We teach painting robots by letting a painter do the job first while the gun's path is recorded. We need a gravity-feed air spray gun tool that works in the painter's hand and on the robot.

1. Quantity is 30 a year. Aim for 1,200 € each in parts and work, without the tracker.
2. It bolts to an ISO 9409-1-50-4-M6 flange. The wrist behind the flange is 90 mm across; stay 10 mm clear of it.
3. Dry mass is at most 1.3 kg, plus 0.6 kg of paint. Nothing reaches more than 150 mm ahead of the flange face. Allow for three times the weight when the robot accelerates.
4. Air comes by a G1/4 hose. The gun is rated 8 bar and sprays at 2 bar.
5. The robot must be able to call for air alone, then any amount of paint. A full opening takes at most 0.2 s. The cabinet offers 24 V, 7.5 V (2.5 A), 5 V and a pulse-width signal.
6. Changing between robot and hand takes at most five minutes with hand tools. A painter may pull the trigger with 150 N.
7. It carries our optical tracker: 100 mm across, 42 mm high, 89 g, a 1/4-20 UNC thread, a locating recess 14 mm off centre and six switch contacts.
8. The recording must show when paint flows, and the painter must be able to mark a moment.
9. Paint, fan width and air are set by hand. The fan opens to at least 200 mm at 180 mm distance.
10. Paint is water-based; cleaning is with solvent gun wash. The gun is earthed on the robot and in the hand. Our hoses are conductive.
11. A stop must end the spray. Our stop circuit can dump the air and keep the tool powered briefly.
12. The maker is a general engineering shop with machining, sheet metal, printing and moulding, and has foundry, forging, heat treatment, plating, spring and electronics suppliers.

---

## What the two users load

On the robot, 1.7 kg at three times its weight is 50 N. With a full cup it acts about 50 mm ahead of the flange and 90 mm above its axis, so the joint sees up to 5 N·m. That is little, and stiffness and mass matter more than strength.

The painter is the harder user. I take 150 N at up to 60 mm below the trigger's pivot, held by whatever ends the trigger's travel. Pressure is mild: 8 bar in a 10 mm bore with only 1.5 mm of wall gives 0.8 × 10 / 3 = 2.7 MPa. Leaks will govern, not bursting.

## One gun, with everything else hung on it

The gun leaves the robot for teaching, so the tracker and both switches must go with it while the actuator stays behind. That gives two printed consoles. One clamps round the cup and carries the tracker. The other is a mount on the flange, into which the gun slides in its own grip shells.

| Choice | Taken | Rejected, and why |
|---|---|---|
| Tracker's place | Behind the cup, high up | On the grip: the painter's hand and the robot's wrist would shade it |
| Cup | Leaning back 25° | Upright: the paint's centre would lie about 40 mm further from the flange |
| Trigger drive | Servo on 7.5 V, beside the grip | Air cylinder: 16 mm bore at 2 bar would do, but it needs a second hose and valve and has no part-open position |
| Consoles | Printed: PA12 on the gun, PETG on the robot | PETG throughout: gun wash would attack the prints that it splashes. Aluminium in the same shapes: about 270 g of prints would become 670 g and take the tool to 1.5 kg |
| Gun body | Sand casting | Forging: a die at an assumed 10,000 € adds 333 € to each of the first 30 |

The tracker reaches behind the flange face but stays about 70 mm from the flange axis; the wrist needs 55. The horns of the air cap end 131 mm ahead of the face.

## Air first, then paint, from one lever

The trigger swings 13° about a 5 mm stud, 20 mm above the needle. Its web pushes the air valve's stem from the start, 39.5 mm below the pivot. A 7 mm cross pin pushes the needle's collar, but only after a gap of 1.1 mm. At a lever of 20.3 mm that is 3.1° of air alone. The needle then lifts 3.5 mm, until its tail meets the floor of the paint knob. Turning the knob in shortens that stroke.

The cross pin is the critical piece in the hand. It carries 150 × 60 / 20.3 = 443 N at mid-span, where a 4.4 mm hole for the needle leaves a section modulus of about 5.5 mm³. The stress is 443 × 21.4 / 4 / 5.5, about 430 MPa. Soft stainless would bend, so the pin is hardened 420.

## What the servo has to pull

| At full pull, 2 bar | Force | Lever | Moment |
|---|---|---|---|
| Air valve: spring 14 N, air on the 6 mm stem 5.7 N | 19.7 N | 39.5 mm | 0.78 N·m |
| Needle spring | 22.6 N | 20.3 mm | 0.46 N·m |
| Spray switch plunger | 6.8 N | 40 mm | 0.27 N·m |

With a tenth for friction the sum is 1.66 N·m. The wire meets the trigger at a lever of 80 mm and so pulls 21 N. On the 25 mm horn that takes at most 0.52 N·m, against 0.7 rated and 2 at stall. The horn turns 42°; at 430°/s that is 0.10 s.

When the paint knob is turned in, the trigger stops before the servo does. A sprung hub in the horn therefore yields at 0.7 N·m. It holds the wire to about 31 N, where a stalled servo would pull over 80 N.

## Knowing when paint flows

A sprung plunger on the trigger presses a push button on the grip. The button closes at 2 mm, which is 3° of trigger, just as the needle lifts and whatever the knob's setting. The plunger then lands on the bezel and yields for the rest of the pull. A second button on the cup band marks moments. A small board with spring pins joins both to the tracker's contacts.

## Passages and the head

Air rises through the grip, passes the valve and an adjuster, and runs forward in a 5.1 mm drilling. At the head, a baffle leads it to six holes round the nozzle. A branch through the fan valve feeds the two horns. The nozzle seats metal to metal in the body, which parts paint from air and also sets the gasket's squeeze from 1 to 0.8 mm. The paint orifice is 1.4 mm.

## Materials and processes at thirty a year

| Pieces | Material | Process, and what it asks |
|---|---|---|
| Gun body | Aluminium A356 | Sand cast, milled, nickel plated; 2° draft from a middle parting, 1.5 mm stock on cut faces |
| Nozzle, needle, paint inlet, pivot stud, plunger | Stainless 303 | Turned; needle ground |
| Valve stem, cross pin, ball stud | Stainless 420 | Turned, hardened |
| Air inlet, air cap, valve screws, plug, bush, horn pin | Brass C360 | Turned, plated |
| Baffle, cap ring, paint knob, centring ring | Aluminium 6061-T6 | Turned |
| Trigger | Stainless 304, 1.5 mm | Laser cut, bent; pin holes reamed in line |
| Springs; pull wire and cap clip | Stainless 304; 301 | Coiled; bent |
| Valve seat, needle packing; cup gasket | PTFE; acetal | Turned |
| Shells, band, pedestal, tracker plate, lever, sleeve | PA12 | Printed; lever and band lie so that the pull runs along the layers |
| Mount, servo frame | PETG | Printed |
| Head gasket, cap seal; grip liners | EPDM; NBR | Cut from sheet |
| Bolt sleeves | Steel 11SMnPb30 | Turned, zinc plated |

EPDM stands the ketones and alcohols of gun wash, though toluene would swell it, so the wash's make-up must be asked. The cost aim also decides the cup: cup, lid and vent are a moulded set sold for gravity guns. Servo, sprung horn, buttons, connectors, strainer, O-rings and fasteners are bought too.

Gun wash will splash the grip, trigger and cup, and its ketones attack PETG. Every print that leaves the robot with the gun is therefore PA12, which stands them. It is harder to glue, so its faces are roughened and joined with epoxy. No bond carries a working load: the buttons are pressed on to their seats, the pins are loaded across their holes and the liners are clamped.

PA12 is also softer; I assume 1,000 MPa. At the trigger lever the wire's 21 N acts 16.6 mm out on a 9.6 mm post, which gives by 21 × 16.6³ / (3 × 1,000 × 417) = 0.08 mm. With the arm behind it that is about 0.1 mm, or 0.07° of the trigger's 13°. In the hand, the tracker and its seat load the cup band with about 50 N·mm, half to each side. Even if the cup lent no support, each side would twist only as a strip 25 mm wide, 5.3 mm thick and 39 mm long: 25 × 39 / (357 × 1,080) = 0.0025 rad. That is 0.4 mm at the nozzle, 170 mm away. The first doesn't spoil the spray; whether the recording allows the second is a question for the buyer.

An M6 bolt at 8 N·m clamps with about 6.7 kN. PETG would creep away under its head, so each bolt stands on a steel sleeve.

## Leads and hose

The servo's lead plugs in behind its case and runs on to an M8 socket on the mount's far cheek. The fourth pin of that socket is earth; its lead ends in a 4 mm plug pushed into the gun's grip. In the hand, the hose earths the gun. The spray switch's lead climbs the far side of the cup to its own M8 plug, so the cup can come off.

## Building it and changing over

Valves and inlets go into the body first, then packing, gasket, baffle and nozzle. The trigger follows, then the needle from behind with its bush, spring and knob. The shells close on two dowels through the grip, and the gun slides on to the mount's rails.

To free the gun, undo two M3 screws from the far side, unscrew the ball stud that holds the pull wire, and pull the earth plug. The servo stays put.

## Check against the brief

| Need | Verdict |
|---|---|
| 1,200 € | Not costed; served by the casting, the prints and the bought cup; to be priced before release |
| Flange; wrist clearance | Met: ISO pattern; 70 mm from the axis against 55 |
| 1.3 kg dry | About 1.1 kg estimated; to be weighed |
| Three times the weight | Mount screws, 47 mm apart, take 5 / 0.047 + 50 / 2 = about 130 N each; the mount's bending is still to be worked out |
| 0.6 kg of paint | Met with the lid on: 0.46 l at 1.3 kg/l, in a cup of about 0.5 l; paint under 1.2 kg/l wouldn't fit, so its density must be confirmed; the gun must be tipped until the cup is upright to fill it that far |
| 150 mm reach | Met: 131 mm |
| 8 bar; 2 bar spraying | G1/4 inlet; strength ample; tightness to be tested |
| Air alone, then paint, in 0.2 s | Sequence met; part openings by the servo's angle, their flow to be tested; 0.10 s at the servo's rated speed, to be tested under load |
| 7.5 V, 2.5 A | Servo's starting current to be checked against 2.5 A |
| Change in five minutes | To be tested |
| 150 N on the trigger | Cross pin met: about 430 MPa, even doubled at the hole's edge, is below the 1,300 MPa or so at which 420 tempered near 200 °C yields; the drawing must call for that temper. The needle collar's solder bears 443 / (π × 3 × 4.5) = 10 MPa and is still to be chosen; whole trigger to be tested |
| Tracker, paint signal, marking | Tracker and marking met: 1/4-20 screw, pin 14 mm off centre, six contacts, second button; the paint signal follows the trigger, not the paint, and its timing is to be tested |
| Hand settings; 200 mm fan | Three knobs; fan width to be tested |
| Gun wash, earthing | Earth paths provided; resistance and soak to be tested, the soak with the glued joints; the prints that leave the robot with the gun are PA12, which stands ketones; ketones attack PETG, so the mount and servo frame must stay out of the wash; ketones also attack the NBR liners and lead grommet and the ABS button caps, which must become EPDM and acetal; the tracker's ABS case and its TPU plug must be covered for washing |
| Stop | To be tested; it relies on power, see below |

What stays open:

- The gun's springs can't be relied on to turn back a dead servo. The stop circuit must dump the air and drive the servo to zero before cutting its supply; otherwise paint can drip. Does the power outlast the 0.10 s of closing? The buyer must say. A power failure calls for a stronger return spring, which isn't in the model yet.
- The servo is sized for 2 bar. At 8 bar the stem's load rises by 17 N, which brings the sprung hub to its limit, and it may yield; the robot's air must be held at 2 bar.
- The tracker's angle is held by friction under the cup, about 940 N × 0.2 × 8.8 mm = 1.65 N·m when new. Whenever the cup has been off, the tracker is calibrated again. If that is too often for the buyer, the band needs a key to the gun.
- Play in the mount screws' 3.1 mm holes can shift the nozzle by about half a millimetre; if the painting allows less, the joint needs dowels.
- The bolt sleeves press on the robot's flange with about 300 MPa and may mark a soft one: 6061-T6 yields at about 275. They must be shortened to stand on steel washers let into the mount; 11 mm across would give 110 MPa.

design.py (build123d, millimetres) builds the pieces and their assembly, and ends with product, the parts list, where each made piece names the folder of its shop programs. Its other words: bodies: what moves as one, the first standing still; joins: how the copies of a body hold; joints: a tree, each at 0 in the pose drawn; after: joints that move first; holds_by: the pair that keeps a setting, or hand, or load; stops: copies that meet at the end of a range; loops: pins that close a linkage; followers: pushed along until they touch; springs: their two ends; cables: drawn only; order: each copy with the way it comes from, and how far; show: about six seconds of the product at work; stands: false if it is held, hung or bolted down; mounted: what a wall, door or bench holds; comes_out: pulls right out; part_of: the larger machine; in_place: wound, tied or threaded where it sits; carries: the load of its use; yearly: how many are made in a year; spec: the ratings, loads, sizes and flows of such a product; drives: what moves each axis; tools: tool points with their payload. Part 1 of 3:

FILE: design.py
"""Gravity spray gun with a tracking console on its cup and a servo console on the robot flange.

Tool coordinates: x from the flange face toward the nozzle, z up from the spray axis, -y the servo's side.
Outlines are lists of corners (x, y) or (x, y, corner radius); turned sections are (radius, z).
"""

import functools
import math
from collections import namedtuple

from build123d import *


Bore = namedtuple("Bore", "at way d depth point tap pitch tapped", defaults=(140, 0, 0, 0))
AHEAD, BEHIND, FAR, NEAR, UP, DOWN = (1, 0, 0), (-1, 0, 0), (0, 1, 0), (0, -1, 0), (0, 0, 1), (0, 0, -1)


def sin(degrees):
    return math.sin(math.radians(degrees))


def cos(degrees):
    return math.cos(math.radians(degrees))


def tan(degrees):
    return math.tan(math.radians(degrees))


def swung(point, angle, about=(0, 0)):
    """A point of a lever, turned by angle and set on its pivot."""
    return (about[0] + point[0] * cos(angle) - point[1] * sin(angle), about[1] + point[0] * sin(angle) + point[1] * cos(angle))


# ---- Main stations
AXIS_HEIGHT = 130  # the spray axis over the end of the air inlet
FLANGE_Z = -48
BARREL_REAR, HEAD_FACE, COLLAR_REAR = 30.5, 109.2, 103.5
GRIP_FOOT, INLET_X = -110.5, 27.5
PIVOT, TRIGGER_LEAN, TRIGGER_PULL = (73, 20), 7, 13
VALVE_Z, VALVE_REAR, VALVE_FRONT = -19.5, 17.5, 69.5
CUP_X, CUP_LEAN = 101.5, 25  # where the cup's axis crosses the spray axis, and how far it leans back
CUP_BOSS_TOP, CUP_FOOT, BAND_MIDDLE, LID_FOOT = 25.5, 29.5, 121, 138.5  # along the cup's axis

# ---- Standard parts
G14, G14_PITCH, G14_CORE = 13.157, 1.337, 11.8  # G1/4, ISO 228
TRIPOD, TRIPOD_PITCH = 6.35, 1.27  # 1/4-20 UNC, ISO 1222
FLANGE_D, FLANGE_T, FLANGE_CIRCLE, FLANGE_PILOT, FLANGE_DOWEL = 63, 23.5, 50, 31.5, 6  # ISO 9409-1-50-4-M6
M3_CLEAR, M3_HEAD_ROOM, INSERT_D, INSERT_L, LONG_INSERT_L, CLINCH_D = 3.4, 6.4, 4, 4, 8, 4.2
M3_FITTED, M3_WASHER = 3.1, (7, 3.2, 0.5)

# ---- Gun body
BODY_HALF, BODY_EDGE, DRAFT, STOCK = 9, 3, 2, 1.5
BARREL_TOP, COLLAR_D, SHELF_Z = 11.5, 26, -12.5
PAD_D, PAD_HALF, PIVOT_D = 9, 9.8, 5
BOSS_Y = 26.5  # the faces of both valve bosses on the far side
CUP_BOSS_D, CUP_SPOT_D = 18.5, 21
WINDOW_X, WINDOW_L, WINDOW_H, WINDOW_R = 73.5, 18, 11, 4.2
LABEL_X, LABEL_L, LABEL_H, MEDAL, MEDAL_D, RECESS = 91.5, 15, 12, (47.5, -5.5), 11.5, 0.5
GRIP_FRONT = [(VALVE_FRONT, -14.3), (VALVE_FRONT - 0.5, -24.5), (48.5, -24.5, 3), (48.5, -58, 20), (52, -77, 20), (45, GRIP_FOOT - STOCK)]  # behind the shells
GRIP_REAR = [(10, GRIP_FOOT - STOCK), (18.5, -70, 40), (18.5, -33, 3), (VALVE_REAR - STOCK, -28, 4), (VALVE_REAR - STOCK, SHELF_Z + STOCK)]
FRAME = [(BARREL_REAR - STOCK, SHELF_Z + STOCK), (BARREL_REAR - STOCK, -2), (55.5, -2), (63.5, 11.5, 10), (70, 25.5, 4), (77, 25.5, 4), (79.5, 11.5, 4), (COLLAR_REAR - 0.3, 11, 3.5), (COLLAR_REAR - 0.3, -13.6, 3.5), *GRIP_FRONT, *GRIP_REAR]
HOOK = [(39, 7), (43, 11.5, 3), (49, 30, 6), (74.5, 30, 6.5), (77, 19), (69, 17), (69, 24.7, 3), (53.5, 24.7, 3), (49.5, 12.5, 2.5), (55, 8)]
SPUR = [(46, -61), (59, -65.5, 20), (73.5, -68.7), (73.5, -71.3), (57, -71.3, 8), (46, -79)]  # tip 2.6 thick for the sand
WEB = [(76, 20.5), (86, 20.5), (90, 8), (76, 8)]
HOOK_HALF, SPUR_HALF, WEB_HALF = 3.5, 5, 2.5
HOOK_FOOT, HOOK_FLARE = 47.5, [(7, 7), (6.4, 9.6), (3.4, 11, 3), (2, 15)]  # the blend from the barrel to the hook
WINDOW_BEVEL = 1

# ---- Passages in the body
AIR_Z, AIR_D, AIR_MEET, AIR_WALL = -9.1, 5.1, 70, 2.3
HORN_AIR = (6.3, -7)  # y and z of the passage from the fan valve to the baffle
FAN_X, ADJUSTER = 95, (52, -13.5)
FAN_SEAT_Y, FAN_SEAT_D, FAN_THREAD, FAN_PITCH = 4.2, 3.5, 7, 0.75
FAN_STOP_Y, FAN_STOP_SEAT, ADJUSTER_STOP_Y, ADJUSTER_STOP_SEAT = 15.4, 7.5, 12.8, 8.7  # the screws that keep both spindles in, and their heads' distance from the axis
FAN_STOP, ADJUSTER_STOP = (FAN_X + FAN_STOP_SEAT, FAN_STOP_Y, AIR_Z), (ADJUSTER[0] - ADJUSTER_STOP_SEAT, ADJUSTER_STOP_Y, ADJUSTER[1])
STOP_SPOT_D, STOP_LUG_D = 6.4, 7.4
CHAMBER_FLOOR, PACKING_FLOOR, SEAT_FLOOR = 93, 84.5, 47
NOZZLE_SEAT_D, NOZZLE_SEAT_DEPTH, NOZZLE_SEAT_ANGLE = 9, 7.8, 118  # the metal cone that parts paint from air
SOCKET_DEPTH, PAINT_OFFSET, BUSH_DEPTH = 14, -3.2, 14.5
LEAD_IN = 20  # to the axis: a cone leads each greased O-ring into its bore, ISO 3601-2
GUIDE_MOUTH_X, ADJUSTER_MOUTH_Y, FAN_MOUTH_Y = 55.5, 11.7, 14.4  # where these cones begin
EARTH, EARTH_PIN_D, EARTH_PIN_L = (41, -82), 4, 18  # for a 4 mm banana plug
GRIP_DOWELS, GRIP_DOWEL_D, GRIP_DOWEL_L = [(39, -47), (39, -97)], 5, 24  # they set the gun in its shells
DOWEL_Z = 9.3


def on_cup(u, v, y=0):
    """A point u ahead of the cup's axis and v along it, in tool coordinates."""
    x, z = swung((u, v), CUP_LEAN, (CUP_X, 0))
    return (x, y, z)


CUP_DOWN = (sin(CUP_LEAN), 0, -cos(CUP_LEAN))
BODY_BORES = {
    "nozzle thread": Bore((HEAD_FACE, 0, 0), BEHIND, NOZZLE_SEAT_D, NOZZLE_SEAT_DEPTH, NOZZLE_SEAT_ANGLE, 10, 1, 6.8),
    "paint chamber": Bore((HEAD_FACE, 0, 0), BEHIND, 6.5, HEAD_FACE - CHAMBER_FLOOR, 180),
    "packing seat": Bore((CHAMBER_FLOOR, 0, 0), BEHIND, 5.2, CHAMBER_FLOOR - PACKING_FLOOR, 180, 6, 0.75, 5.8),
    "needle hole": Bore((PACKING_FLOOR, 0, 0), BEHIND, 3.2, 2.8),
    "front air passage": Bore((HEAD_FACE, 0, AIR_Z), BEHIND, AIR_D, HEAD_FACE - AIR_MEET + 0.5),
    "horn air passage": Bore((HEAD_FACE, *HORN_AIR), BEHIND, 3.5, HEAD_FACE - FAN_X),
    "baffle dowel": Bore((HEAD_FACE, 0, DOWEL_Z), BEHIND, 2, 3.5, 180),
    "bush seat": Bore((BARREL_REAR, 0, 0), AHEAD, 9, BUSH_DEPTH, 180, 10, 1, BUSH_DEPTH - 1.5),
    "needle way": Bore((BARREL_REAR + BUSH_DEPTH, 0, 0), AHEAD, 6.5, 21),
    "rear air passage": Bore((BARREL_REAR, 0, AIR_Z), AHEAD, AIR_D, AIR_MEET - BARREL_REAR, 140, 6, 1, 8),
    "valve chamber": Bore((VALVE_REAR, 0, VALVE_Z), AHEAD, 9, SEAT_FLOOR - VALVE_REAR, 180, 10, 1, 7),
    "valve passage": Bore((SEAT_FLOOR, 0, VALVE_Z), AHEAD, 6.6, GUIDE_MOUTH_X - SEAT_FLOOR, 2 * LEAD_IN),  # wider than the stem's O-ring, which passes the adjuster's hole untouched
    "valve guide": Bore((SEAT_FLOOR, 0, VALVE_Z), AHEAD, 6, VALVE_FRONT - SEAT_FLOOR + 1),
    "inlet thread": Bore((INLET_X, 0, GRIP_FOOT), UP, G14_CORE, 25, 118, G14, G14_PITCH, 11),
    "grip passage": Bore((INLET_X, 0, GRIP_FOOT), UP, 9.3, VALVE_Z - 1 - GRIP_FOOT),
    "cup socket": Bore(on_cup(0, CUP_BOSS_TOP), CUP_DOWN, 11, SOCKET_DEPTH, 180, 12, 1, SOCKET_DEPTH - 1.5),
    "paint passage": Bore(on_cup(PAINT_OFFSET, CUP_BOSS_TOP - SOCKET_DEPTH), CUP_DOWN, 4.5, 8),
    "adjuster thread": Bore((ADJUSTER[0], BOSS_Y, ADJUSTER[1]), NEAR, 9, BOSS_Y - ADJUSTER_MOUTH_Y, 2 * LEAD_IN, 10, 1, BOSS_Y - 14.6),
    "adjuster seat": Bore((ADJUSTER[0], BOSS_Y, ADJUSTER[1]), NEAR, 8, BOSS_Y + 3.5, 180),
    "fan valve thread": Bore((FAN_X, BOSS_Y, AIR_Z), NEAR, 6.2, BOSS_Y - FAN_MOUTH_Y, 2 * LEAD_IN, FAN_THREAD, FAN_PITCH, BOSS_Y - 17.2),
    "fan valve chamber": Bore((FAN_X, BOSS_Y, AIR_Z), NEAR, 5.2, BOSS_Y - FAN_SEAT_Y, 180),
    "fan valve seat": Bore((FAN_X, FAN_SEAT_Y, AIR_Z), NEAR, FAN_SEAT_D, FAN_SEAT_Y),
    "pivot": Bore((PIVOT[0], PAD_HALF, PIVOT[1]), NEAR, PIVOT_D, 2 * PAD_HALF + STOCK),
    "earth socket": Bore((EARTH[0], BODY_HALF, EARTH[1]), NEAR, EARTH_PIN_D, 15),
    **{f"{name} dowel": Bore((x, BODY_HALF, z), NEAR, GRIP_DOWEL_D - 0.02, 2 * BODY_HALF + STOCK + 0.5) for name, (x, z) in zip(("upper", "lower"), GRIP_DOWELS)},
    "fan stop seat": Bore((FAN_STOP[0] + STOCK, *FAN_STOP[1:]), BEHIND, STOP_SPOT_D, STOCK, 180),
    "fan stop": Bore(FAN_STOP, BEHIND, 2.5, 7, 140, 3, 0.5, 6.2),
    "adjuster stop seat": Bore((ADJUSTER_STOP[0] - STOCK, *ADJUSTER_STOP[1:]), AHEAD, STOP_SPOT_D, STOCK, 180),
    "adjuster stop": Bore(ADJUSTER_STOP, AHEAD, 2.5, 7, 140, 3, 0.5, 6.2),
}

# ---- Head: baffle, nozzle, cap and ring
GASKET_T, GASKET_GAP, BAFFLE_T, BAFFLE_BORE, RING_THREAD, RING_PITCH = 1, 0.8, 4.5, 13.6, 27, 0.75
BAFFLE_X = HEAD_FACE + GASKET_GAP
NOZZLE_X = BAFFLE_X + BAFFLE_T  # origin of nozzle and cap
BAFFLE_OUTSIDE = [(13, 0), (RING_THREAD / 2, 0.5), (RING_THREAD / 2, BAFFLE_T - 0.5), (13, BAFFLE_T)]
BAFFLE_INSIDE = [(BAFFLE_BORE / 2, 0), (BAFFLE_BORE / 2, BAFFLE_T)]
BAFFLE_SLOT_W, BAFFLE_SLOT_DEPTH = 5, 3
BAFFLE_BORES = [Bore((-HORN_AIR[1], HORN_AIR[0], 0), UP, 3.2, BAFFLE_T + 0.5), Bore((-DOWEL_Z, 0, 0), UP, 2.1, 3, 180)]
NOZZLE_TIP, ORIFICE, NOZZLE_BORE, NOZZLE_APEX = 10, 1.4, 4.5, 6.8
NOZZLE_CONE = [(r, HEAD_FACE - NOZZLE_SEAT_DEPTH - (NOZZLE_SEAT_D / 2 - r) / tan(NOZZLE_SEAT_ANGLE / 2) - NOZZLE_X) for r in (3, 4.2)]  # lapped to its seat; it takes the thread's force
NOZZLE_REAR = NOZZLE_CONE[0][1]
NOZZLE_OUTSIDE = [*NOZZLE_CONE, (4.2, -11.1), (5, -10.3), (5, -5), (4.2, -4.2), (4.2, -0.8), (6.75, -0.8), (6.75, 0), (8, 0), (8, 1), (6.9, 2.9), (4.5, 2.9), (4.5, 5.5), (3.6, 5.5), (1.3, 8.2), (1.3, NOZZLE_TIP)]
NOZZLE_HEX, NOZZLE_HOLES, NOZZLE_HOLE_D, NOZZLE_HOLE_R = 8, 6, 1.6, 5.3
NEEDLE_SEAT = NOZZLE_X + NOZZLE_APEX - ORIFICE / 2 / tan(59)
CAP_REAR, CAP_FACE, HORN_TIP, HORN_HALF, CAP_SHOULDER, CAP_BEVEL = 1.6, 9.2, 16.5, 4, 7, 30
CAP_ORIFICE, JET_D = 4.5, 1.9  # the centre air's orifice round the nozzle's tip, and the horns' jets
CAP_OUTSIDE = [(12.2, CAP_REAR), (12.2, 5.5), (13.8, 9.5), (13.8, HORN_TIP, 1.5), (11.5, HORN_TIP)]
CAP_SEAT = [(8 - (CAP_REAR - 1) * 1.1 / 1.9, CAP_REAR), (8 - 1.7 * 1.1 / 1.9, 2.7), (8 - 1.7 * 1.1 / 1.9, 5.2), (CAP_ORIFICE / 2, 8.4), (CAP_ORIFICE / 2, CAP_FACE)]
CAP_DISH = [(6.8, CAP_FACE), (9, 12.5), (10.3, HORN_TIP)]
CAP_GROOVE = (11.75, 3, 1.1)
FEED_R, FEED_LEAN, JET_LEAN, JET_AT = 9.6, 8, 35, (8.6, 11.9)
CAP_BORES = [b for s in (1, -1) for b in (Bore((s * FEED_R, 0, CAP_REAR), (s * sin(FEED_LEAN), 0, cos(FEED_LEAN)), 2, 10.5, 118), Bore((s * JET_AT[0], 0, JET_AT[1]), (s * cos(JET_LEAN), 0, -sin(JET_LEAN)), JET_D, 2.6, 118))]
RING_X, RING_L, RING_LIP = 108, 11.5, 10.3
RING_OUTSIDE = [(14.1, 0), (14.5, 0.6), (14.5, RING_L - 1.5), (13.5, RING_L)]
RING_INSIDE = [(13.55, 0), (13.55, 1.4), (RING_THREAD / 2, 1.4), (RING_THREAD / 2, 7.5), (13.1, 7.5), (13.1, RING_LIP), (12.25, RING_LIP), (12.25, RING_L)]
CLIP_WIRE, CLIP_R, CLIP_WRAP = 0.8, 12.15, 335  # the wire passes the 0.9 between cap and ring
CAP_SEAL = (26, 22.4, 2)  # outside, bore and free thickness

# ---- Needle, packing and paint knob
NEEDLE_D, NEEDLE_TAIL, NEEDLE_ANGLE, NEEDLE_STROKE = 3, 7.5, 8, 3.5
NEEDLE_SHOULDER = NEEDLE_SEAT - (NEEDLE_D - ORIFICE) / 2 / tan(NEEDLE_ANGLE) - NEEDLE_TAIL
NEEDLE_L = NEEDLE_SHOULDER + (NEEDLE_D / 2 - 0.4) / tan(NEEDLE_ANGLE)
NEEDLE_OUTSIDE = [(1.2, 0), (NEEDLE_D / 2, 0.3), (NEEDLE_D / 2, NEEDLE_SHOULDER), (0.4, NEEDLE_L)]
COLLAR_L, COLLAR_X = 4.5, (67.4, 34)  # the trigger's collar and the spring's; air alone flows for the first 3 degrees of pull
COLLAR_OUTSIDE = [(2.75, 0), (2.95, 0.2), (2.95, COLLAR_L - 0.2), (2.75, COLLAR_L)]
COLLAR_BORE = NEEDLE_D + 0.03  # room for the solder
PACKING, PACKING_ROOM, GLAND_L, GLAND_BORE = (5.2, NEEDLE_D, 4.05), 4, 6, 3.3  # outside, bore and free length
GLAND_OUTSIDE = [(2.5, 0), (3, 0.5), (3, GLAND_L - 0.5), (2.5, GLAND_L)]
GLAND_SLOT = (1.5, 1.2)  # width and depth
BUSH_REAR, BUSH_FRONT, BUSH_BORE, BUSH_FLATS = -18, 12, 6, 15
BUSH_OUTSIDE = [(5.4, BUSH_REAR), (6, BUSH_REAR + 0.6), (6, -8.5), (6.25, -8.5), (6.25, -2), (8.1, -2), (8.5, -1.6), (8.5, 0), (5, 0), (5, BUSH_FRONT - 0.6), (4.4, BUSH_FRONT)]
BUSH_RELIEFS = [(5.3, -10.1, 1.6), (4.3, 0, 1.6)]
KNOB_X, KNOB_L, KNOB_D, KNOB_FLOOR, KNOB_FLUTES, FLUTE_D, FLUTE_DEPTH = 1, 21.5, 17, 3, 12, 6, 0.6
KNOB_OUTSIDE = [(KNOB_D / 2 - 0.6, 0), (KNOB_D / 2, 0.6), (KNOB_D / 2, KNOB_L - 1.5), (7.2, KNOB_L)]
KNOB_BORES = [Bore((0, 0, KNOB_L), DOWN, 11, 17, 180, 12, 1, 15.5), Bore((0, 0, KNOB_L), DOWN, 12.7, 4.5, 180), Bore((0, 0, KNOB_L), DOWN, 6, KNOB_L - KNOB_FLOOR, 180)]
NEEDLE_SPRING = dict(wire=0.8, outer=5.4, active_coils=22, free_length=40, fitted_length=COLLAR_X[1] - KNOB_X - KNOB_FLOOR)

# ---- Air valve, fan valve, adjuster and inlets
SEAT_L, SEAT_D, SEAT_BORE = 4, 9.06, 6
SEAT_OUTSIDE = [(SEAT_D / 2, 0), (SEAT_D / 2, SEAT_L - 0.9), (SEAT_D / 2 - 0.4, SEAT_L)]
SEAT_INSIDE = [(SEAT_BORE / 2 + 0.5, 0), (SEAT_BORE / 2, 0.5), (SEAT_BORE / 2, SEAT_L)]
STEM_X, STEM_TAIL, STEM_TIP, VALVE_STROKE = SEAT_FLOOR - SEAT_L, -20.8, 37.8, 9.2
STEM_OUTSIDE = [(1.6, STEM_TAIL), (2, STEM_TAIL + 0.4), (2, -2), (3.8, -2), (3.8, -0.3), (1.6, 1.9), (1.6, 20.2), (2.97, 21.6), (2.97, 29), (2, 30), (2, STEM_TIP, 1.9), (0, STEM_TIP)]
STEM_GROOVE = (2.2, 23.3, 1.3)  # for an O-ring 4.2 x 1
PLUG_REAR, PLUG_FRONT, PLUG_FLOOR, PLUG_SLOT = -7.5, 5.5, -4.5, (1.5, 1.5)
PLUG_OUTSIDE = [(4.9, PLUG_REAR), (5.2, PLUG_REAR + 0.3), (5.2, -2), (6.5, -2), (6.5, 0), (5, 0), (5, PLUG_FRONT - 0.6), (4.4, PLUG_FRONT)]
PLUG_RELIEF, PLUG_BORE = (4.3, 0, 1.3), Bore((0, 0, PLUG_FRONT), DOWN, 6.5, PLUG_FRONT - PLUG_FLOOR, 180)
VALVE_SPRING = dict(wire=0.7, outer=6.2, active_coils=20, free_length=41, fitted_length=STEM_X - 2 - VALVE_REAR - PLUG_FLOOR)  # 8 N shut and 14 open, soft enough for millions of strokes
FAN_TURNS, ADJUSTER_TURNS = 3, 5.5
GRIP_Y = BOSS_Y + ADJUSTER_TURNS  # the underside of both knobs, fully open
FAN_CONE = FAN_SEAT_Y + FAN_TURNS * FAN_PITCH  # where the cone has the seat's diameter
FAN_OUTSIDE = [(FAN_SEAT_D / 2 - 0.9, FAN_CONE - 0.9), (FAN_SEAT_D / 2 + 0.3, FAN_CONE + 0.3), (FAN_SEAT_D / 2 + 0.3, 10.1), (2.55, 10.6), (2.55, 19.75), (FAN_THREAD / 2, 20.7), (FAN_THREAD / 2, GRIP_Y), (4.6, GRIP_Y), (5, GRIP_Y + 0.4), (5, GRIP_Y + 6.4), (4.4, GRIP_Y + 7)]
FAN_GROOVE, FAN_RELIEF = (1.8, 11.5, 1.3), (3, GRIP_Y - 1.3, 1.3)  # for an O-ring 3.5 x 1
FAN_WAIST = (1.4, FAN_STOP_Y - 1.5, 3.3 + FAN_TURNS * FAN_PITCH)  # the stop screw's tip runs here
ADJUSTER_OUTSIDE = [(3.65, 2.3), (3.95, 2.6), (3.95, 20.35), (5, 21.4), (5, GRIP_Y), (6.6, GRIP_Y), (7, GRIP_Y + 0.4), (7, GRIP_Y + 6.4), (6.4, GRIP_Y + 7)]
ADJUSTER_GROOVE, ADJUSTER_RELIEF = (3.2, 8.8, 1.3), (4.3, GRIP_Y - 1.6, 1.6)  # for an O-ring 6 x 1
ADJUSTER_WAIST = (2.5, ADJUSTER_STOP_Y - 1.5, 3.3 + ADJUSTER_TURNS)
INLET_HEX, INLET_END, INLET_TOP, INLET_BORE = 14, -AXIS_HEIGHT - GRIP_FOOT, 9, 8
INLET_OUTSIDE = [(5.7, INLET_END), (G14 / 2, INLET_END + 0.9), (G14 / 2, -12.5), (5.5, -11.4), (5.5, -9), (7, -9), (8.2, -8.3), (8.2, -0.7), (7, 0), (G14 / 2, 0), (G14 / 2, INLET_TOP - 0.9), (5.7, INLET_TOP)]
INLET_GROOVES = [(7.1, -5.3, 0.6), (5.6, 0, 2)]
NIPPLE_END, NIPPLE_FLANGE, NIPPLE_TOP, NIPPLE_HEX, STRAINER_D, STRAINER_SEAT = -11, 2.8, 17, 6, 10, 6
NIPPLE_OUTSIDE = [(5.4, NIPPLE_END), (6, NIPPLE_END + 0.6), (6, 0), (9.5, 0), (9.5, NIPPLE_FLANGE), (8, NIPPLE_FLANGE), (8, NIPPLE_TOP - 1), (7, NIPPLE_TOP)]
NIPPLE_GROOVES = [(5.3, -1.6, 1.6), (9.1, 1.1, 0.6), (6.85, NIPPLE_FLANGE + 1, 2)]  # thread reliefs as DIN 76, and the mark round the flange
CUP_GASKET = (19, 16.1, CUP_FOOT - CUP_BOSS_TOP - NIPPLE_FLANGE)  # outside, bore and thickness; a hard seat, on which the cup is drawn to 3 N m

# ---- Trigger, in its own coordinates about the pivot
TRIGGER_T, TRIGGER_BEND, TRIGGER_HALF = 1.5, 1.5, PAD_HALF + 0.15  # inside half width
WEB_FRONT, BLADE_REAR, WEB_TOP, BLADE_END = 4.5, -2, -38.5, -72.5
CROSS_PIN, CROSS_PIN_D, CROSS_PIN_HOLE, CHEEK_BOSS_R, CHEEK_TOP_R = (1, -20.3), 7, 4.4, 7, 4.7
CHEEK = [(-CHEEK_TOP_R, 0), (-2.6, -31.5, 3), (-6.3, -36, 3), (-6.3, -44, 4), (BLADE_REAR, -51, 5), (BLADE_REAR, BLADE_END, 1.5), (WEB_FRONT - TRIGGER_T - TRIGGER_BEND, BLADE_END), (WEB_FRONT - TRIGGER_T - TRIGGER_BEND, WEB_TOP + 1), (10.5, WEB_TOP + 1, 1), (CHEEK_TOP_R, 0)]  # the neck is widened behind the sleeve's wing; the front corner ends above the web
TRIGGER_OUT = TRIGGER_HALF + TRIGGER_T
BLADE_SCREWS = (-46.5, -64.5)  # for sleeve and lever
STUD_L, STUD_HEAD, STUD_SLOT = 2 * TRIGGER_OUT + 0.3, 2.5, (1.5, 1.3)
STUD_OUTSIDE = [(PIVOT_D / 2 - 0.3, -STUD_L), (PIVOT_D / 2 - 0.015, -STUD_L + 0.3), (PIVOT_D / 2 - 0.015, 0), (5, 0), (5, STUD_HEAD, 1.8), (0, STUD_HEAD)]
STUD_BORE = Bore((0, 0, -STUD_L), UP, 2.5, 9, 140, 3, 0.5, 6.5)
PIN_GRIP = 2 * TRIGGER_OUT + 0.1
PIN_OUTSIDE = [(CROSS_PIN_D / 2 - 0.3, -PIN_GRIP - 2), (CROSS_PIN_D / 2 - 0.02, -PIN_GRIP - 1.7), (CROSS_PIN_D / 2 - 0.02, 0), (4.6, 0), (4.6, 0.4), (3.5, 1.3)]
PIN_GROOVE = (2.5, -PIN_GRIP - 0.8, 0.8)  # DIN 6799 5
BLADE_PLAY, SLEEVE_HALF, WING_Y = 0.15, 14, -26.5
SLEEVE = [(-3.7, -35), (7.7, -35), (7.7, -51.5), (-3.7, -51.5)]
WING = [(-6.2, -35), (7.7, -35), (7.7, -51.5), (-5.3, -51.5)]
WING_RIB, WING_RIB_H = [(-3.7, -35), (-1.3, -35), (-1.3, -51.5), (-3.7, -51.5)], 0.8
# The wing's plunger closes the spray switch as the needle leaves its seat; it then lands on the bezel and yields for the rest of the pull
PLUNGER_Z, PLUNGER_TIP, PLUNGER_LEDGE, PLUNGER_STROKE = -40.2, -11.6, -2.8, 5.5
PLUNGER_D, PLUNGER_RIM_D, PLUNGER_RIM, PLUNGER_FLOOR, PLUNGER_PLAY = 6.4, 7.6, 1.4, 0.8, 0.3
PLUNGER_L = PLUNGER_LEDGE + PLUNGER_RIM - PLUNGER_TIP
PLUNGER_OUTSIDE = [(PLUNGER_D / 2 - 0.3, 0), (PLUNGER_D / 2, 0.3), (PLUNGER_D / 2, PLUNGER_L - PLUNGER_RIM), (PLUNGER_RIM_D / 2, PLUNGER_L - PLUNGER_RIM), (PLUNGER_RIM_D / 2, PLUNGER_L)]
PLUNGER_BORE = Bore((0, 0, PLUNGER_L), DOWN, 4.8, PLUNGER_L - PLUNGER_FLOOR, 180)
PLUNGER_SEAT, PLUNGER_PIN_D, PLUNGER_PIN_L = PLUNGER_TIP + PLUNGER_L + PLUNGER_STROKE, 2, 12  # a washer on a cross pin
PLUNGER_PIN_X = PLUNGER_SEAT + M3_WASHER[2] + PLUNGER_PIN_D / 2
PLUNGER_SPRING = dict(wire=0.5, outer=4.6, active_coils=13, free_length=21, fitted_length=PLUNGER_SEAT - PLUNGER_TIP - PLUNGER_FLOOR)  # 3.7 N at rest, against the button's 3
LEVER = [(-3.7, -59.5), (9.5, -59.5), (21, -71), (24, -82), (5, -82), (-3.7, -74)]
LEVER_TIP = [(12, -82), (17, -73), (21, -71), (24, -82)]
LEVER_RIB = [(7, -72), (16, -72), (12.5, -82), (6.5, -82)]
LEVER_EYE, LEVER_EYE_D, BALL_AT, BALL_D, POST_D = (11.5, -70.5), 10.5, (21.3, -76.8), 10, 9.6

# ---- Servo and link
SERVO, SERVO_L, SERVO_W, SERVO_SHAFT = (32, -44), 40.5, 20, 10.25  # middle of the case; the shaft lies ahead of it
SERVO_EARS, EAR_T, SERVO_HOLES, SERVO_BELOW, SERVO_ABOVE = 53.5, 2.5, (47.5, 10), 29, 8
SERVO_Y = -47  # the face that the ears lie on
SHAFT = (SERVO[0] + SERVO_SHAFT, SERVO[1])
SPLINE_D, SPLINE_TEETH, SPLINE_TOP = 5.9, 25, 13.5
HORN_R, HORN_INNER, HORN_ANGLE, HORN_ARM, HORN_TOP = 25, 20.5, 28, 2.5, 15.5
SAVER_D, SAVER_TOP, SAVER_POST, SAVER_NUT, SAVER_GIVE = 13, 23, 8.5, 2, 35  # the horn's sprung hub yields where the paint knob stops the trigger early
WIRE_D, NECK_D, NECK_L, EYE_WRAP = 1.4, 4, 1.8, 300  # the pull wire and its pins
EYE_R = (NECK_D + WIRE_D) / 2 + 0.05
WIRE_Y = SERVO_Y + HORN_TOP + NECK_L / 2
HORN_PIN_AT = swung((0, -HORN_R), HORN_ANGLE, SHAFT)
STUD_AT = swung(BALL_AT, TRIGGER_LEAN, PIVOT)
WIRE_L = math.dist(HORN_PIN_AT, STUD_AT)
HORN_PIN_L, BALL_SHANK_L = HORN_ARM + 4.8, LONG_INSERT_L
HORN_PIN_OUTSIDE = [(1.2, -HORN_PIN_L), (1.5, 0.3 - HORN_PIN_L), (1.5, 0), (NECK_D / 2, 0), (NECK_D / 2, NECK_L), (3, NECK_L), (3, NECK_L + 1.1), (2.7, NECK_L + 1.4)]
HORN_PIN_SLOT = (1.5, 0.6)
BALL_COLLAR_D, BALL_COLLAR_L, BALL_FLATS = 8.4, 2.5, 7  # for a spanner, behind the ball
BALL_MIDDLE = NECK_L + BALL_COLLAR_L + math.sqrt(BALL_D**2 - BALL_COLLAR_D**2) / 2
BALL_SHANK = [(1.2, -BALL_SHANK_L), (1.5, 0.3 - BALL_SHANK_L), (1.5, 0), (NECK_D / 2, 0), (NECK_D / 2, NECK_L), (BALL_COLLAR_D / 2, NECK_L), (BALL_COLLAR_D / 2, NECK_L + BALL_COLLAR_L)]
M3_RELIEF = (1.15, -0.8, 0.8)
LEAD = (13.5, -56)  # where the servo's lead passes through its frame
SERVO_SOCKET_AT, SERVO_SOCKET, SERVO_PLUG, PLUGGED = (15, -44), (4.2, 10.4, 9.5), (2.6, 7.9, 14), 7  # under the servo

# ---- Tool mount console
SHELL_HALF, LINER_T, LINER_SQUEEZE, POCKET_PLAY = 13.5, 1, 0.2, 1
POCKET_HALF = BODY_HALF + LINER_T - LINER_SQUEEZE
SHELL = [(13.5, -5, 6), (63.7, -5.5, 5), (61.5, -26, 8), (59, -28.5), (59, -58, 2), (55.5, -60.5, 1), (66, -74.5, 2), (62.5, -80.5, 4), (55.5, -82.5, 6), (51.5, -97.5, 4), (57.3, -101, 4.5), (57.3, -109.7, 4.8), (1, -109.7, 4.8), (1, -100, 4.5), (8.8, -99, 5), (13.2, -78.5, 5), (9.5, -72, 3), (9.5, -66, 2), (15.5, -62, 3), (15.5, -27, 2), (13.5, -24, 2)]
SHELL_SCREWS = [(59.3, -76.7), (52.3, -104.7), (6, -104.7), (53.5, -29.5)]
MOUNT_SCREWS = [(13.8, -70), (53.5, -44)]  # their plain shanks fit drilled holes; the upper one lies behind the servo
RAIL_Z, RAIL_W, RAIL_H, RAIL_REAR, RAIL_FRONT, RAIL_PLAY = -55.5, 5, 1.9, 23, 50, 0.2  # the gun slides in on these up to their front ends
EARTH_LEAD = (13, -41)
LINER = [(23, -41, 2), (45, -41, 2), (47, -78, 10), (42, -105, 2), (16, -105, 2), (23, -70, 10)]  # the grip is milled to its width under the liners
LINER_W = 1.8  # a narrow frame of 50 Shore A, with room to bulge as the shells close on it
POD_D, POD_L, POD_DOME, BUTTON_BARREL, BUTTON_HOLE = 20, 42.5, 9, 12, 12.3
SWITCH_AT, SWITCH_Y, SWITCH_DIP = (55.7, -15), -21, 3.5
SWITCH_LEAD = (25.5, -9.5)
BEZEL, BEZEL_L, BUTTON, BUTTON_PROUD, BUTTON_TRAVEL = 14, 6.8, 10.6, 3.7, 4
MOUNT_HALF, MOUNT_WALL, SLEEVE_L, SLEEVE_D, CHANNEL_D = 27.5, 9, 7, 9, 11
CHEEK_GAP = SHELL_HALF + 0.1
MOUNT = [(0, -28.5), (1.5, -21), (12, -21, 2), (17.5, -25.7, 3), (59.2, -25.7, 2), (59.2, -54), (52, -56), (47, -75, 5), (0, -75)]
BOLTS = [(FLANGE_CIRCLE / 2 * cos(a), FLANGE_CIRCLE / 2 * sin(a)) for a in (45, 135, 225, 315)]
SOCKET_AT, SOCKET_HOLE, SOCKET_WALL, SOCKET_NUT = (15, -51), 8.3, 3, 10
PIN_R, SUPPLY_PINS, SENSOR_PINS = 1.7, (15, 165, 305, 235), (0, 90, 180)
FRAME_SIZE = (54, 30)
PILOT_DEPTH = 6
FLANGE_OUTSIDE = [(FLANGE_D / 2 - 1.5, -FLANGE_T), (FLANGE_D / 2, -FLANGE_T + 1.5), (FLANGE_D / 2, -1), (FLANGE_D / 2 - 1, 0)]
FLANGE_INSIDE = [(12.5, -FLANGE_T), (12.5, -PILOT_DEPTH), (FLANGE_PILOT / 2, -PILOT_DEPTH), (FLANGE_PILOT / 2, -0.5), (FLANGE_PILOT / 2 + 0.5, 0)]
FLANGE_BORES = [*(Bore((a, b, 0), DOWN, 5, 15, 140, 6, 1, 12) for a, b in BOLTS), Bore((0, FLANGE_CIRCLE / 2, 0), DOWN, FLANGE_DOWEL - 0.02, 8)]
CENTRING_D, CENTRING_BORE, CENTRING_L = FLANGE_PILOT - 0.04, 26, PILOT_DEPTH + MOUNT_WALL - 1
CENTRING_OUTSIDE = [(CENTRING_D / 2 - 0.7, 0), (CENTRING_D / 2, 0.7), (CENTRING_D / 2, CENTRING_L - 0.7), (CENTRING_D / 2 - 0.7, CENTRING_L)]
SPACER_BORE, SPACER_RIM = 6.6, 1.2
SPACER_OUTSIDE = [(SLEEVE_D / 2 - 0.25, 0), (SLEEVE_D / 2 - 0.05, 0.5), (SLEEVE_D / 2 - 0.05, SLEEVE_L - SPACER_RIM), (CHANNEL_D / 2 - 0.2, SLEEVE_L - SPACER_RIM), (CHANNEL_D / 2 - 0.2, SLEEVE_L)]

# ---- Cup, lid and vent: the moulded set that is sold for gravity guns
CUP_R, CUP_WALL, NECK_R, CONE_FOOT, CONE_TOP, CUP_H, LID_THREAD = 43, 1.5, 10.75, 12.5, 35.5, 123.5, 88
LID_PITCH, RIM_THREAD = 3, (CUP_H - 12.5, CUP_H - 4)  # the lid screws on by a shallow, coarse thread
CUP_OUTSIDE = [(NECK_R - 0.4, 0), (NECK_R, 2.7), (NECK_R, CONE_FOOT), (CUP_R, CONE_TOP), (CUP_R, RIM_THREAD[0] - 1), *((LID_THREAD / 2, z) for z in RIM_THREAD), (CUP_R, RIM_THREAD[1] + 1), (CUP_R, CUP_H)]
CUP_LEDGE = 19
CUP_INSIDE = [(17, CUP_LEDGE), (CUP_R - CUP_WALL, CONE_TOP + 1), (CUP_R - CUP_WALL, CUP_H)]
CUP_BORES = [Bore((0, 0, 0), UP, 14.5, CUP_LEDGE, 118, 16, 1.5, 16), Bore((0, 0, CUP_H), DOWN, 25, CUP_H - CUP_LEDGE, 118)]
LID_R, LID_H, LID_SEAT, RIBS, RIB_D, RIB_H, VENT_D = 45.7, 20, CUP_FOOT + CUP_H - LID_FOOT, 24, 2.6, 12, 8
LID_OUTSIDE = [(LID_R, 0), (LID_R, 17.5), (43.2, 17.5), (43.2, LID_H, 2), (0, LID_H)]
LID_CORE, LID_THREAD_L, LID_CEILING = 86.4, 12, LID_H - 2.5
LIP_R, LIP_T, LIP_END = CUP_R - CUP_WALL + 0.03, 1.2, LID_SEAT - 3.5  # the lip seals inside the cup's rim
TRAP_WALL, TRAP_FLOOR, BREATHER_D, BREATHER_OFF = 1.3, LID_H - 10, 1.2, 2.3  # the drip check: a well under the plug, its two holes on opposite sides
LID_INSIDE = [(LID_THREAD / 2, 0), (LID_THREAD / 2, LID_THREAD_L), (LID_CORE / 2, LID_THREAD_L), (LID_CORE / 2, LID_SEAT), (LIP_R, LID_SEAT), (LIP_R, LIP_END + 1), (LIP_R - 0.4, LIP_END), (LIP_R - LIP_T, LIP_END), (LIP_R - LIP_T, LID_CEILING),
              (VENT_D / 2 + TRAP_WALL, LID_CEILING), (VENT_D / 2 + TRAP_WALL, TRAP_FLOOR - TRAP_WALL), (0, TRAP_FLOOR - TRAP_WALL)]
VENT_H, VENT_HEAD, VENT_NECK, VENT_SHANK, VENT_WALL, VENT_FLUTES, VENT_FLUTE_D = 6.3, 14.5, 1, 5, 0.8, 4, 3
VENT_OUTSIDE = [(VENT_D / 2 - 0.3, -VENT_SHANK), (VENT_D / 2 + 0.04, 1 - VENT_SHANK), (VENT_D / 2 + 0.04, 0), (5, 0), (5, VENT_NECK), (VENT_HEAD / 2, VENT_NECK), (VENT_HEAD / 2, VENT_H - 0.4), (VENT_HEAD / 2 - 0.4, VENT_H)]  # its thin, soft shank pulls out with about 20 N

# ---- Tracking console
BAND_R, BAND_W, BAND_SLIT, LUG_T, CLAMP_Y = 48.3, 25, 3, 7, 54
TEACH_U, TEACH_Y = -20, -55
PEDESTAL_FOOT, PEDESTAL_D, PEDESTAL_CONE, PEDESTAL_L, PLATE_D, PLATE_T = 47.5, 60, 14, 18, 66, 5.5
PEDESTAL_FLOOR, SPIGOT_D, SPIGOT_BORE, SPIGOT_L, LOCK_DEPTH, LOCK_SEAT = 3, 55.6, 46.5, 12, 8, 30
PEDESTAL_SCREWS = [(a, b) for a in (-6.5, 6.5) for b in (-20, 20)]
LOCK_ANGLES = (270, 30, 150)
TEACH_LEAD_Y, SOCKET_SEAT = -12, 33
TRIPOD_L, TRIPOD_SEAT = 9.5, 0.5  # the screw stands 4.5 above the plate, ISO 1222
LOCATING_PIN, POGO_R, POGO_PITCH, POGO_PINS = 14, 18, 2.54, 6
BOARD_D, BOARD_HOLE, BOARD_T, BOARD_GAP = 44, 14, 1.6, 2
BOARD_SCREWS = [(17.5 * cos(a), 17.5 * sin(a)) for a in (0, 180)]
SOCKETS, SOCKET_TOP = {"teach": (0, TEACH_LEAD_Y), "spray": (10, 9)}, BOARD_T + 4.3  # on the contact board
TRACKER_H, TRACKER_SADDLE = 42, 21
TRACKER_CREST = [(0, 42), (8, 41.9), (14, 40.8), (19, 37), (24.5, 30.3), (30.5, 24.8), (38, 21.7), (48, 21)]  # degrees from the middle of a lobe, and height
TRACKER_SENSORS = [(0, 30, 0), (19, 9, 0), (-19, 9, 0), (13.5, 35.5, 35), (-13.5, 35.5, -35), (0, 17, 0)]  # degrees, height, and degrees that each looks aside


# ---- Sketches and features that many pieces share
def segments(corners, closed=True):
    """An outline as lines and arcs: (start, end, radius), the radius positive for a left turn and 0 for a line."""
    points, count, marks = [Vector(c[0], c[1]) for c in corners], len(corners), []
    for k, corner in enumerate(corners):
        radius = corner[2] if len(corner) > 2 and (closed or 0 < k < count - 1) else 0
        if radius:
            before, after = (points[k] - points[k - 1]).normalized(), (points[(k + 1) % count] - points[k]).normalized()
            reach = radius * tan(before.get_angle(after) / 2)
            marks.append((points[k] - before * reach, points[k] + after * reach, math.copysign(radius, before.cross(after).Z)))
        else:
            marks.append((points[k], points[k], 0))
    out = []
    for k, (start, end, radius) in enumerate(marks):
        out += [(start, end, radius)] + ([(end, marks[(k + 1) % count][0], 0)] if closed or k < count - 1 else [])
    return [((a.X, a.Y), (b.X, b.Y), radius) for a, b, radius in out if (b - a).length > 1e-6]


def sketch(corners, plane=Plane.XY):
    """The face inside an outline."""
    edges = []
    for start, end, radius in segments(corners):
        a, b = Vector(start), Vector(end)
        if radius:
            rise = abs(radius) - math.sqrt(radius**2 - (b - a).length ** 2 / 4)
            edges.append(Edge.make_three_point_arc(a, (a + b) / 2 + (b - a).normalized().cross(Vector(UP)) * math.copysign(rise, radius), b))
        else:
            edges.append(Edge.make_line(a, b))
    face = Face(Wire(edges))
    return plane * (face if face.normal_at().Z > 0 else -face)


def side(y):
    """The plane of the side view at y; its normal points to -y."""
    return Plane.XZ.offset(-y)


def slab(corners, y0, y1, mode=Mode.ADD):
    extrude(sketch(corners, side(y1)), y1 - y0, dir=NEAR, mode=mode)


def turned(outside, inside=0, mode=Mode.ADD, plane=Plane.XY):
    """Revolves the section between an outer profile and an inner one, or a plain bore of that diameter."""
    inside = inside if isinstance(inside, list) else [(inside / 2, outside[0][1]), (inside / 2, outside[-1][1])]
    corners = [*outside, *(c for c in reversed(inside) if c[:2] != outside[-1][:2])]
    revolve(plane * sketch(corners, Plane.XZ), Axis(plane.origin, plane.z_dir), mode=mode)


def groove(root, start, width):
    turned([(root + 10, start), (root + 10, start + width)], 2 * root, Mode.SUBTRACT)


def rod(at, way, d, length, mode=Mode.ADD):
    with Locations(Plane(at, z_dir=way)):
        Cylinder(d / 2, length, align=(Align.CENTER, Align.CENTER, Align.MIN), mode=mode)


def hole(at, way, d, depth):
    rod(at, way, d, depth, Mode.SUBTRACT)


def drilled(bore, lead=1):
    """A drilled hole with the drill's point, and its thread at the major diameter."""
    thread = [(bore.tap / 2, -lead), (bore.tap / 2, bore.tapped), (bore.d / 2, bore.tapped)] if bore.tap else [(bore.d / 2, -lead)]
    turned([*thread, (bore.d / 2, bore.depth), (0, bore.depth + bore.d / 2 * tan(90 - bore.point / 2))], 0, Mode.SUBTRACT, Plane(bore.at, z_dir=bore.way))


def block(xs, ys, zs, mode=Mode.ADD):
    with Locations((sum(xs) / 2, sum(ys) / 2, sum(zs) / 2)):
        Box(*(abs(b - a) for a, b in (xs, ys, zs)), mode=mode)


def driver_slot(face, size):
    """A screwdriver slot along X in the end face at that height."""
    block((-20, 20), (-size[0] / 2, size[0] / 2), (face - size[1], face + size[1]), Mode.SUBTRACT)


def hexagon(flats, z=0, turn=0):
    return sketch([swung((flats / 2 / cos(30), 0), turn + 60 * k) for k in range(6)], Plane.XY.offset(z))


def oblong(length, width, radius, at=(0, 0)):
    return [(at[0] + a * length / 2, at[1] + b * width / 2, radius) for a, b in ((1, 1), (-1, 1), (-1, -1), (1, -1))]


def insert_hole(at, way, through):
    """The seat of a heat-set insert, and room for the screw's tip behind it."""
    hole(at, way, INSERT_D, INSERT_L + 0.5)
    hole(at, way, M3_CLEAR, through)


def washer(outside, bore, thickness):
    with BuildPart() as p:
        with BuildSketch():
            Circle(outside / 2)
            Circle(bore / 2, mode=Mode.SUBTRACT)
        extrude(amount=thickness)
    return p.part


def coil(spring):
    return washer(spring["outer"], spring["outer"] - 2 * spring["wire"], spring["fitted_length"])


# ---- Gun body
def cast_slab(corners, half, edge):
    """A part of the casting: drafted both ways from the parting, its edges rounded."""
    with BuildPart() as p:
        extrude(sketch(corners, side(0)), half, taper=DRAFT)
        fillet(p.faces().sort_by(Axis.Y)[0].edges(), edge)
        mirror(about=Plane.XZ)
    return p.part


def cast_boss(x, z, d, y0, y1):
    turned([(d / 2 + abs(y1 - y0) * tan(DRAFT), 0), (d / 2, abs(y1 - y0), 0.8), (0, abs(y1 - y0))], plane=Plane((x, y0, z), z_dir=(0, y1 - y0, 0)))


@functools.cache
def body_casting():
    """The sand casting, parted at y = 0, with stock on the faces that are cut."""
    frame, hook, spur, web = cast_slab(FRAME, BODY_HALF, BODY_EDGE), cast_slab(HOOK, HOOK_HALF, 2), cast_slab(SPUR, SPUR_HALF, 1), cast_slab(WEB, WEB_HALF, 1.5)
    rear = BARREL_REAR - STOCK - 0.5
    with BuildPart() as barrel:
        with BuildSketch(Plane.YZ.offset(rear - 1)):
            with BuildLine():
                arch = ThreePointArc((BODY_HALF, BARREL_TOP - BODY_HALF), (0, BARREL_TOP), (-BODY_HALF, BARREL_TOP - BODY_HALF))
                Polyline(arch @ 1, (-BODY_HALF, -8), (BODY_HALF, -8), arch @ 0)
            make_face()
        extrude(amount=PIVOT[0] - rear - 3, dir=AHEAD)
        extrude(sketch([(rear, 0), (rear + 10 * tan(DRAFT), 10), (0, 10), (0, -10), (rear + 10 * tan(DRAFT), -10)]), 20, both=True, mode=Mode.SUBTRACT)
    with BuildPart() as p:
        add(frame)
        add(barrel.part)
        add([hook, spur, web])
        turned([(8, COLLAR_REAR - 5), (10, COLLAR_REAR - 1.5, 5), (COLLAR_D / 2, COLLAR_REAR), (COLLAR_D / 2, COLLAR_REAR + 0.3), (COLLAR_D / 2 + STOCK, COLLAR_REAR + 1.8), (COLLAR_D / 2 + STOCK, HEAD_FACE + STOCK), (0, HEAD_FACE + STOCK + 0.5)], plane=Plane.YZ)
        turned([(7.9, 9), (7.9, 15.5), (CUP_BOSS_D / 2, 17), (CUP_BOSS_D / 2, CUP_BOSS_TOP + STOCK), (0, CUP_BOSS_TOP + STOCK + 0.4)], plane=Plane(on_cup(0, 0), z_dir=-Vector(CUP_DOWN)))
        for way in (1, -1):
            cast_boss(*PIVOT, PAD_D, way * 4, way * (PAD_HALF + STOCK))
        cast_boss(FAN_X, AIR_Z, 9.8, 0, BOSS_Y + STOCK)
        cast_boss(*ADJUSTER, 14.5, 4, BOSS_Y + STOCK)
        rod((FAN_X, *HORN_AIR), AHEAD, 7, COLLAR_REAR - FAN_X + 0.2)  # rib over the horn air passage
        turned([(AIR_D / 2, FAN_X - 6), (AIR_D / 2 + AIR_WALL, FAN_X + 1), (AIR_D / 2 + AIR_WALL, COLLAR_REAR + 3)], plane=Plane((0, 0, AIR_Z), x_dir=FAR, z_dir=AHEAD))  # carries the air passage into the collar
        cast_boss(FAN_STOP[0] - 3, AIR_Z, STOP_LUG_D, 4, FAN_STOP_Y + 4.5)
        cast_boss(ADJUSTER_STOP[0] + 2.7, ADJUSTER[1], STOP_LUG_D, 4, ADJUSTER_STOP_Y + 4.5)
        turned(HOOK_FLARE, plane=Plane((HOOK_FOOT, 0, 0)))
        for way in (1, -1):
            extrude(sketch(oblong(WINDOW_L, WINDOW_H, WINDOW_R, (WINDOW_X, 0)), side(way * (BODY_HALF - WINDOW_BEVEL))), 2 * WINDOW_BEVEL, dir=(0, way, 0), taper=-45, mode=Mode.SUBTRACT)
        extrude(sketch(oblong(LABEL_L, LABEL_H, 1.5, (LABEL_X, 0)), side(RECESS - BODY_HALF)), RECESS, taper=-20, mode=Mode.SUBTRACT)
        turned([(MEDAL_D / 2 - 0.2, 0), (MEDAL_D / 2, RECESS)], 0, Mode.SUBTRACT, Plane((MEDAL[0], RECESS - BODY_HALF, MEDAL[1]), z_dir=NEAR))
    return p.part

@functools.cache
def make_gun_body():
    casting = body_casting()
    with BuildPart() as p:
        add(casting)
        block((HEAD_FACE, 120), (-30, 30), (-30, 30), Mode.SUBTRACT)
        turned([(COLLAR_D / 2 + 3, COLLAR_REAR + 0.3), (COLLAR_D / 2 + 3, HEAD_FACE)], COLLAR_D, Mode.SUBTRACT, Plane.YZ)
        block((0, BARREL_REAR), (-30, 30), (SHELF_Z, 30), Mode.SUBTRACT)
        block((0, VALVE_REAR), (-30, 30), (-40, 0), Mode.SUBTRACT)
        block((0, 60), (-30, 30), (GRIP_FOOT - 5, GRIP_FOOT), Mode.SUBTRACT)
        block((0, 120), (BOSS_Y, 30), (-30, 30), Mode.SUBTRACT)
        hole(on_cup(0, CUP_BOSS_TOP), -Vector(CUP_DOWN), CUP_SPOT_D, 10)
        for way in (1, -1):
            hole((PIVOT[0], way * PAD_HALF, PIVOT[1]), (0, way, 0), PAD_D + 3, 5)
        slab(oblong(WINDOW_L, WINDOW_H, WINDOW_R, (WINDOW_X, 0)), -15, 15, Mode.SUBTRACT)
        for bore in BODY_BORES.values():
            drilled(bore)
    return p.part


# ---- Head
def make_head_gasket():
    with BuildPart() as p:
        with BuildSketch():
            Circle(COLLAR_D / 2)
            Circle(5.2, mode=Mode.SUBTRACT)
            for at, d in (((-AIR_Z, 0), AIR_D - 0.2), ((-HORN_AIR[1], HORN_AIR[0]), 3.5), ((-DOWEL_Z, 0), 2.2)):
                with Locations(at):
                    Circle(d / 2, mode=Mode.SUBTRACT)
        extrude(amount=GASKET_T)
    return p.part


def make_baffle():
    with BuildPart() as p:
        turned(BAFFLE_OUTSIDE, BAFFLE_INSIDE)
        with BuildSketch():
            SlotCenterPoint((-AIR_Z / 2, 0), (-AIR_Z, 0), BAFFLE_SLOT_W)
        extrude(amount=BAFFLE_SLOT_DEPTH, mode=Mode.SUBTRACT)
        for bore in BAFFLE_BORES:
            drilled(bore)
    return p.part


NOZZLE_BORES = [Bore((0, 0, NOZZLE_REAR), UP, NOZZLE_BORE, NOZZLE_APEX - NOZZLE_REAR - NOZZLE_BORE / 2 / tan(59), 118), Bore((0, 0, NOZZLE_TIP), DOWN, ORIFICE, 4.5, 118)]
NOZZLE_AIR = [Bore((*swung((NOZZLE_HOLE_R, 0), 30 + k * 360 / NOZZLE_HOLES), 2.9), DOWN, NOZZLE_HOLE_D, 4) for k in range(NOZZLE_HOLES)]


def make_paint_nozzle():
    with BuildPart() as p:
        turned(NOZZLE_OUTSIDE)
        with BuildSketch(Plane.XY.offset(2.9)):
            Circle(6)
            add(hexagon(NOZZLE_HEX), mode=Mode.SUBTRACT)
        extrude(amount=5, mode=Mode.SUBTRACT)
        for bore in NOZZLE_BORES + NOZZLE_AIR:
            drilled(bore, 0)
    return p.part


def make_air_cap():
    with BuildPart() as p:
        turned(CAP_OUTSIDE, CAP_SEAT + CAP_DISH)
        groove(*CAP_GROOVE)
        for way in (1, -1):
            flank = [(way * HORN_HALF, HORN_TIP + 1), (way * HORN_HALF, CAP_FACE), (way * CAP_SHOULDER, CAP_FACE), (way * (CAP_SHOULDER + 8), CAP_FACE - 8 * tan(CAP_BEVEL)), (way * (CAP_SHOULDER + 8), HORN_TIP + 1)]
            extrude(sketch(flank, Plane.YZ), 15, both=True, mode=Mode.SUBTRACT)
        for bore in CAP_BORES:
            drilled(bore)
    return p.part


def make_cap_ring():
    with BuildPart() as p:
        turned(RING_OUTSIDE, RING_INSIDE)
    return p.part


def make_cap_clip():
    with BuildPart() as p:
        with BuildSketch(Plane.XZ), Locations((CLIP_R, 0)):
            Circle(CLIP_WIRE / 2)
        revolve(axis=Axis.Z, revolution_arc=CLIP_WRAP)
    return p.part


def make_cap_seal():
    return washer(*CAP_SEAL)


# ---- Needle
def make_needle():
    with BuildPart() as p:
        turned(NEEDLE_OUTSIDE)
    return p.part


def make_needle_collar():
    with BuildPart() as p:
        turned(COLLAR_OUTSIDE, COLLAR_BORE)
    return p.part


def make_needle_packing():  # its screw squeezes it on to the needle and into its seat
    return washer(*PACKING)


def make_packing_screw():
    with BuildPart() as p:
        turned(GLAND_OUTSIDE, GLAND_BORE)
        driver_slot(GLAND_L, GLAND_SLOT)
    return p.part


def make_needle_bush():
    with BuildPart() as p:
        turned(BUSH_OUTSIDE, BUSH_BORE)
        for relief in BUSH_RELIEFS:
            groove(*relief)
        block((-20, 20), (-BUSH_FLATS / 2, BUSH_FLATS / 2), (-30, 30), Mode.INTERSECT)  # spanner flats
    return p.part


def make_paint_knob():
    with BuildPart() as p:
        turned(KNOB_OUTSIDE)
        with PolarLocations(KNOB_D / 2 + FLUTE_D / 2 - FLUTE_DEPTH, KNOB_FLUTES, 180 / KNOB_FLUTES):
            Cylinder(FLUTE_D / 2, 3 * KNOB_L, mode=Mode.SUBTRACT)
        for bore in KNOB_BORES:
            drilled(bore)
    return p.part


def make_needle_spring():
    return coil(NEEDLE_SPRING)


# ---- Valves and inlets
def make_valve_seat():
    with BuildPart() as p:
        turned(SEAT_OUTSIDE, SEAT_INSIDE)
    return p.part


def make_valve_stem():
    with BuildPart() as p:
        turned(STEM_OUTSIDE)
        groove(*STEM_GROOVE)
    return p.part


def make_valve_spring():
    return coil(VALVE_SPRING)


def make_valve_plug():
    with BuildPart() as p:
        turned(PLUG_OUTSIDE)
        groove(*PLUG_RELIEF)
        drilled(PLUG_BORE)
        driver_slot(PLUG_REAR, PLUG_SLOT)
    return p.part


def make_fan_valve():
    with BuildPart() as p:
        turned(FAN_OUTSIDE)
        groove(*FAN_GROOVE)
        groove(*FAN_WAIST)
        groove(*FAN_RELIEF)
    return p.part


def make_air_adjuster():
    with BuildPart() as p:
        turned(ADJUSTER_OUTSIDE)
        groove(*ADJUSTER_GROOVE)
        groove(*ADJUSTER_WAIST)
        groove(*ADJUSTER_RELIEF)
    return p.part


def make_air_inlet():
    with BuildPart() as p:
        turned(INLET_OUTSIDE, INLET_BORE)
        extrude(hexagon(INLET_HEX), 30, both=True, mode=Mode.INTERSECT)
        for size in INLET_GROOVES:
            groove(*size)
    return p.part


def make_paint_inlet():
    with BuildPart() as p:
        turned(NIPPLE_OUTSIDE)
        for size in NIPPLE_GROOVES:
            groove(*size)
        hole((0, 0, STRAINER_SEAT), UP, STRAINER_D, NIPPLE_TOP)
        extrude(hexagon(NIPPLE_HEX), 20, both=True, mode=Mode.SUBTRACT)  # for a hex key
    return p.part


def make_cup_gasket():
    return washer(*CUP_GASKET)


# ---- Trigger
def make_trigger():
    with BuildPart() as p:
        outer, inner = TRIGGER_T + TRIGGER_BEND, TRIGGER_BEND
        channel = [(WEB_FRONT - outer, -TRIGGER_OUT), (WEB_FRONT, -TRIGGER_OUT, outer), (WEB_FRONT, TRIGGER_OUT, outer), (WEB_FRONT - outer, TRIGGER_OUT), (WEB_FRONT - outer, TRIGGER_HALF), (WEB_FRONT - TRIGGER_T, TRIGGER_HALF, inner), (WEB_FRONT - TRIGGER_T, -TRIGGER_HALF, inner), (WEB_FRONT - outer, -TRIGGER_HALF)]
        extrude(sketch(channel, Plane.XY.offset(BLADE_END)), WEB_TOP - BLADE_END)
        for y in (-TRIGGER_HALF, TRIGGER_OUT):
            extrude(side(y) * trigger_cheek(), TRIGGER_T, dir=NEAR)
        hole((0, -20, 0), FAR, PIVOT_D, 40)
        hole((CROSS_PIN[0], -20, CROSS_PIN[1]), FAR, CROSS_PIN_D, 40)
        for z in BLADE_SCREWS:
            hole((0, 0, z), AHEAD, CLINCH_D, 10)
    return p.part
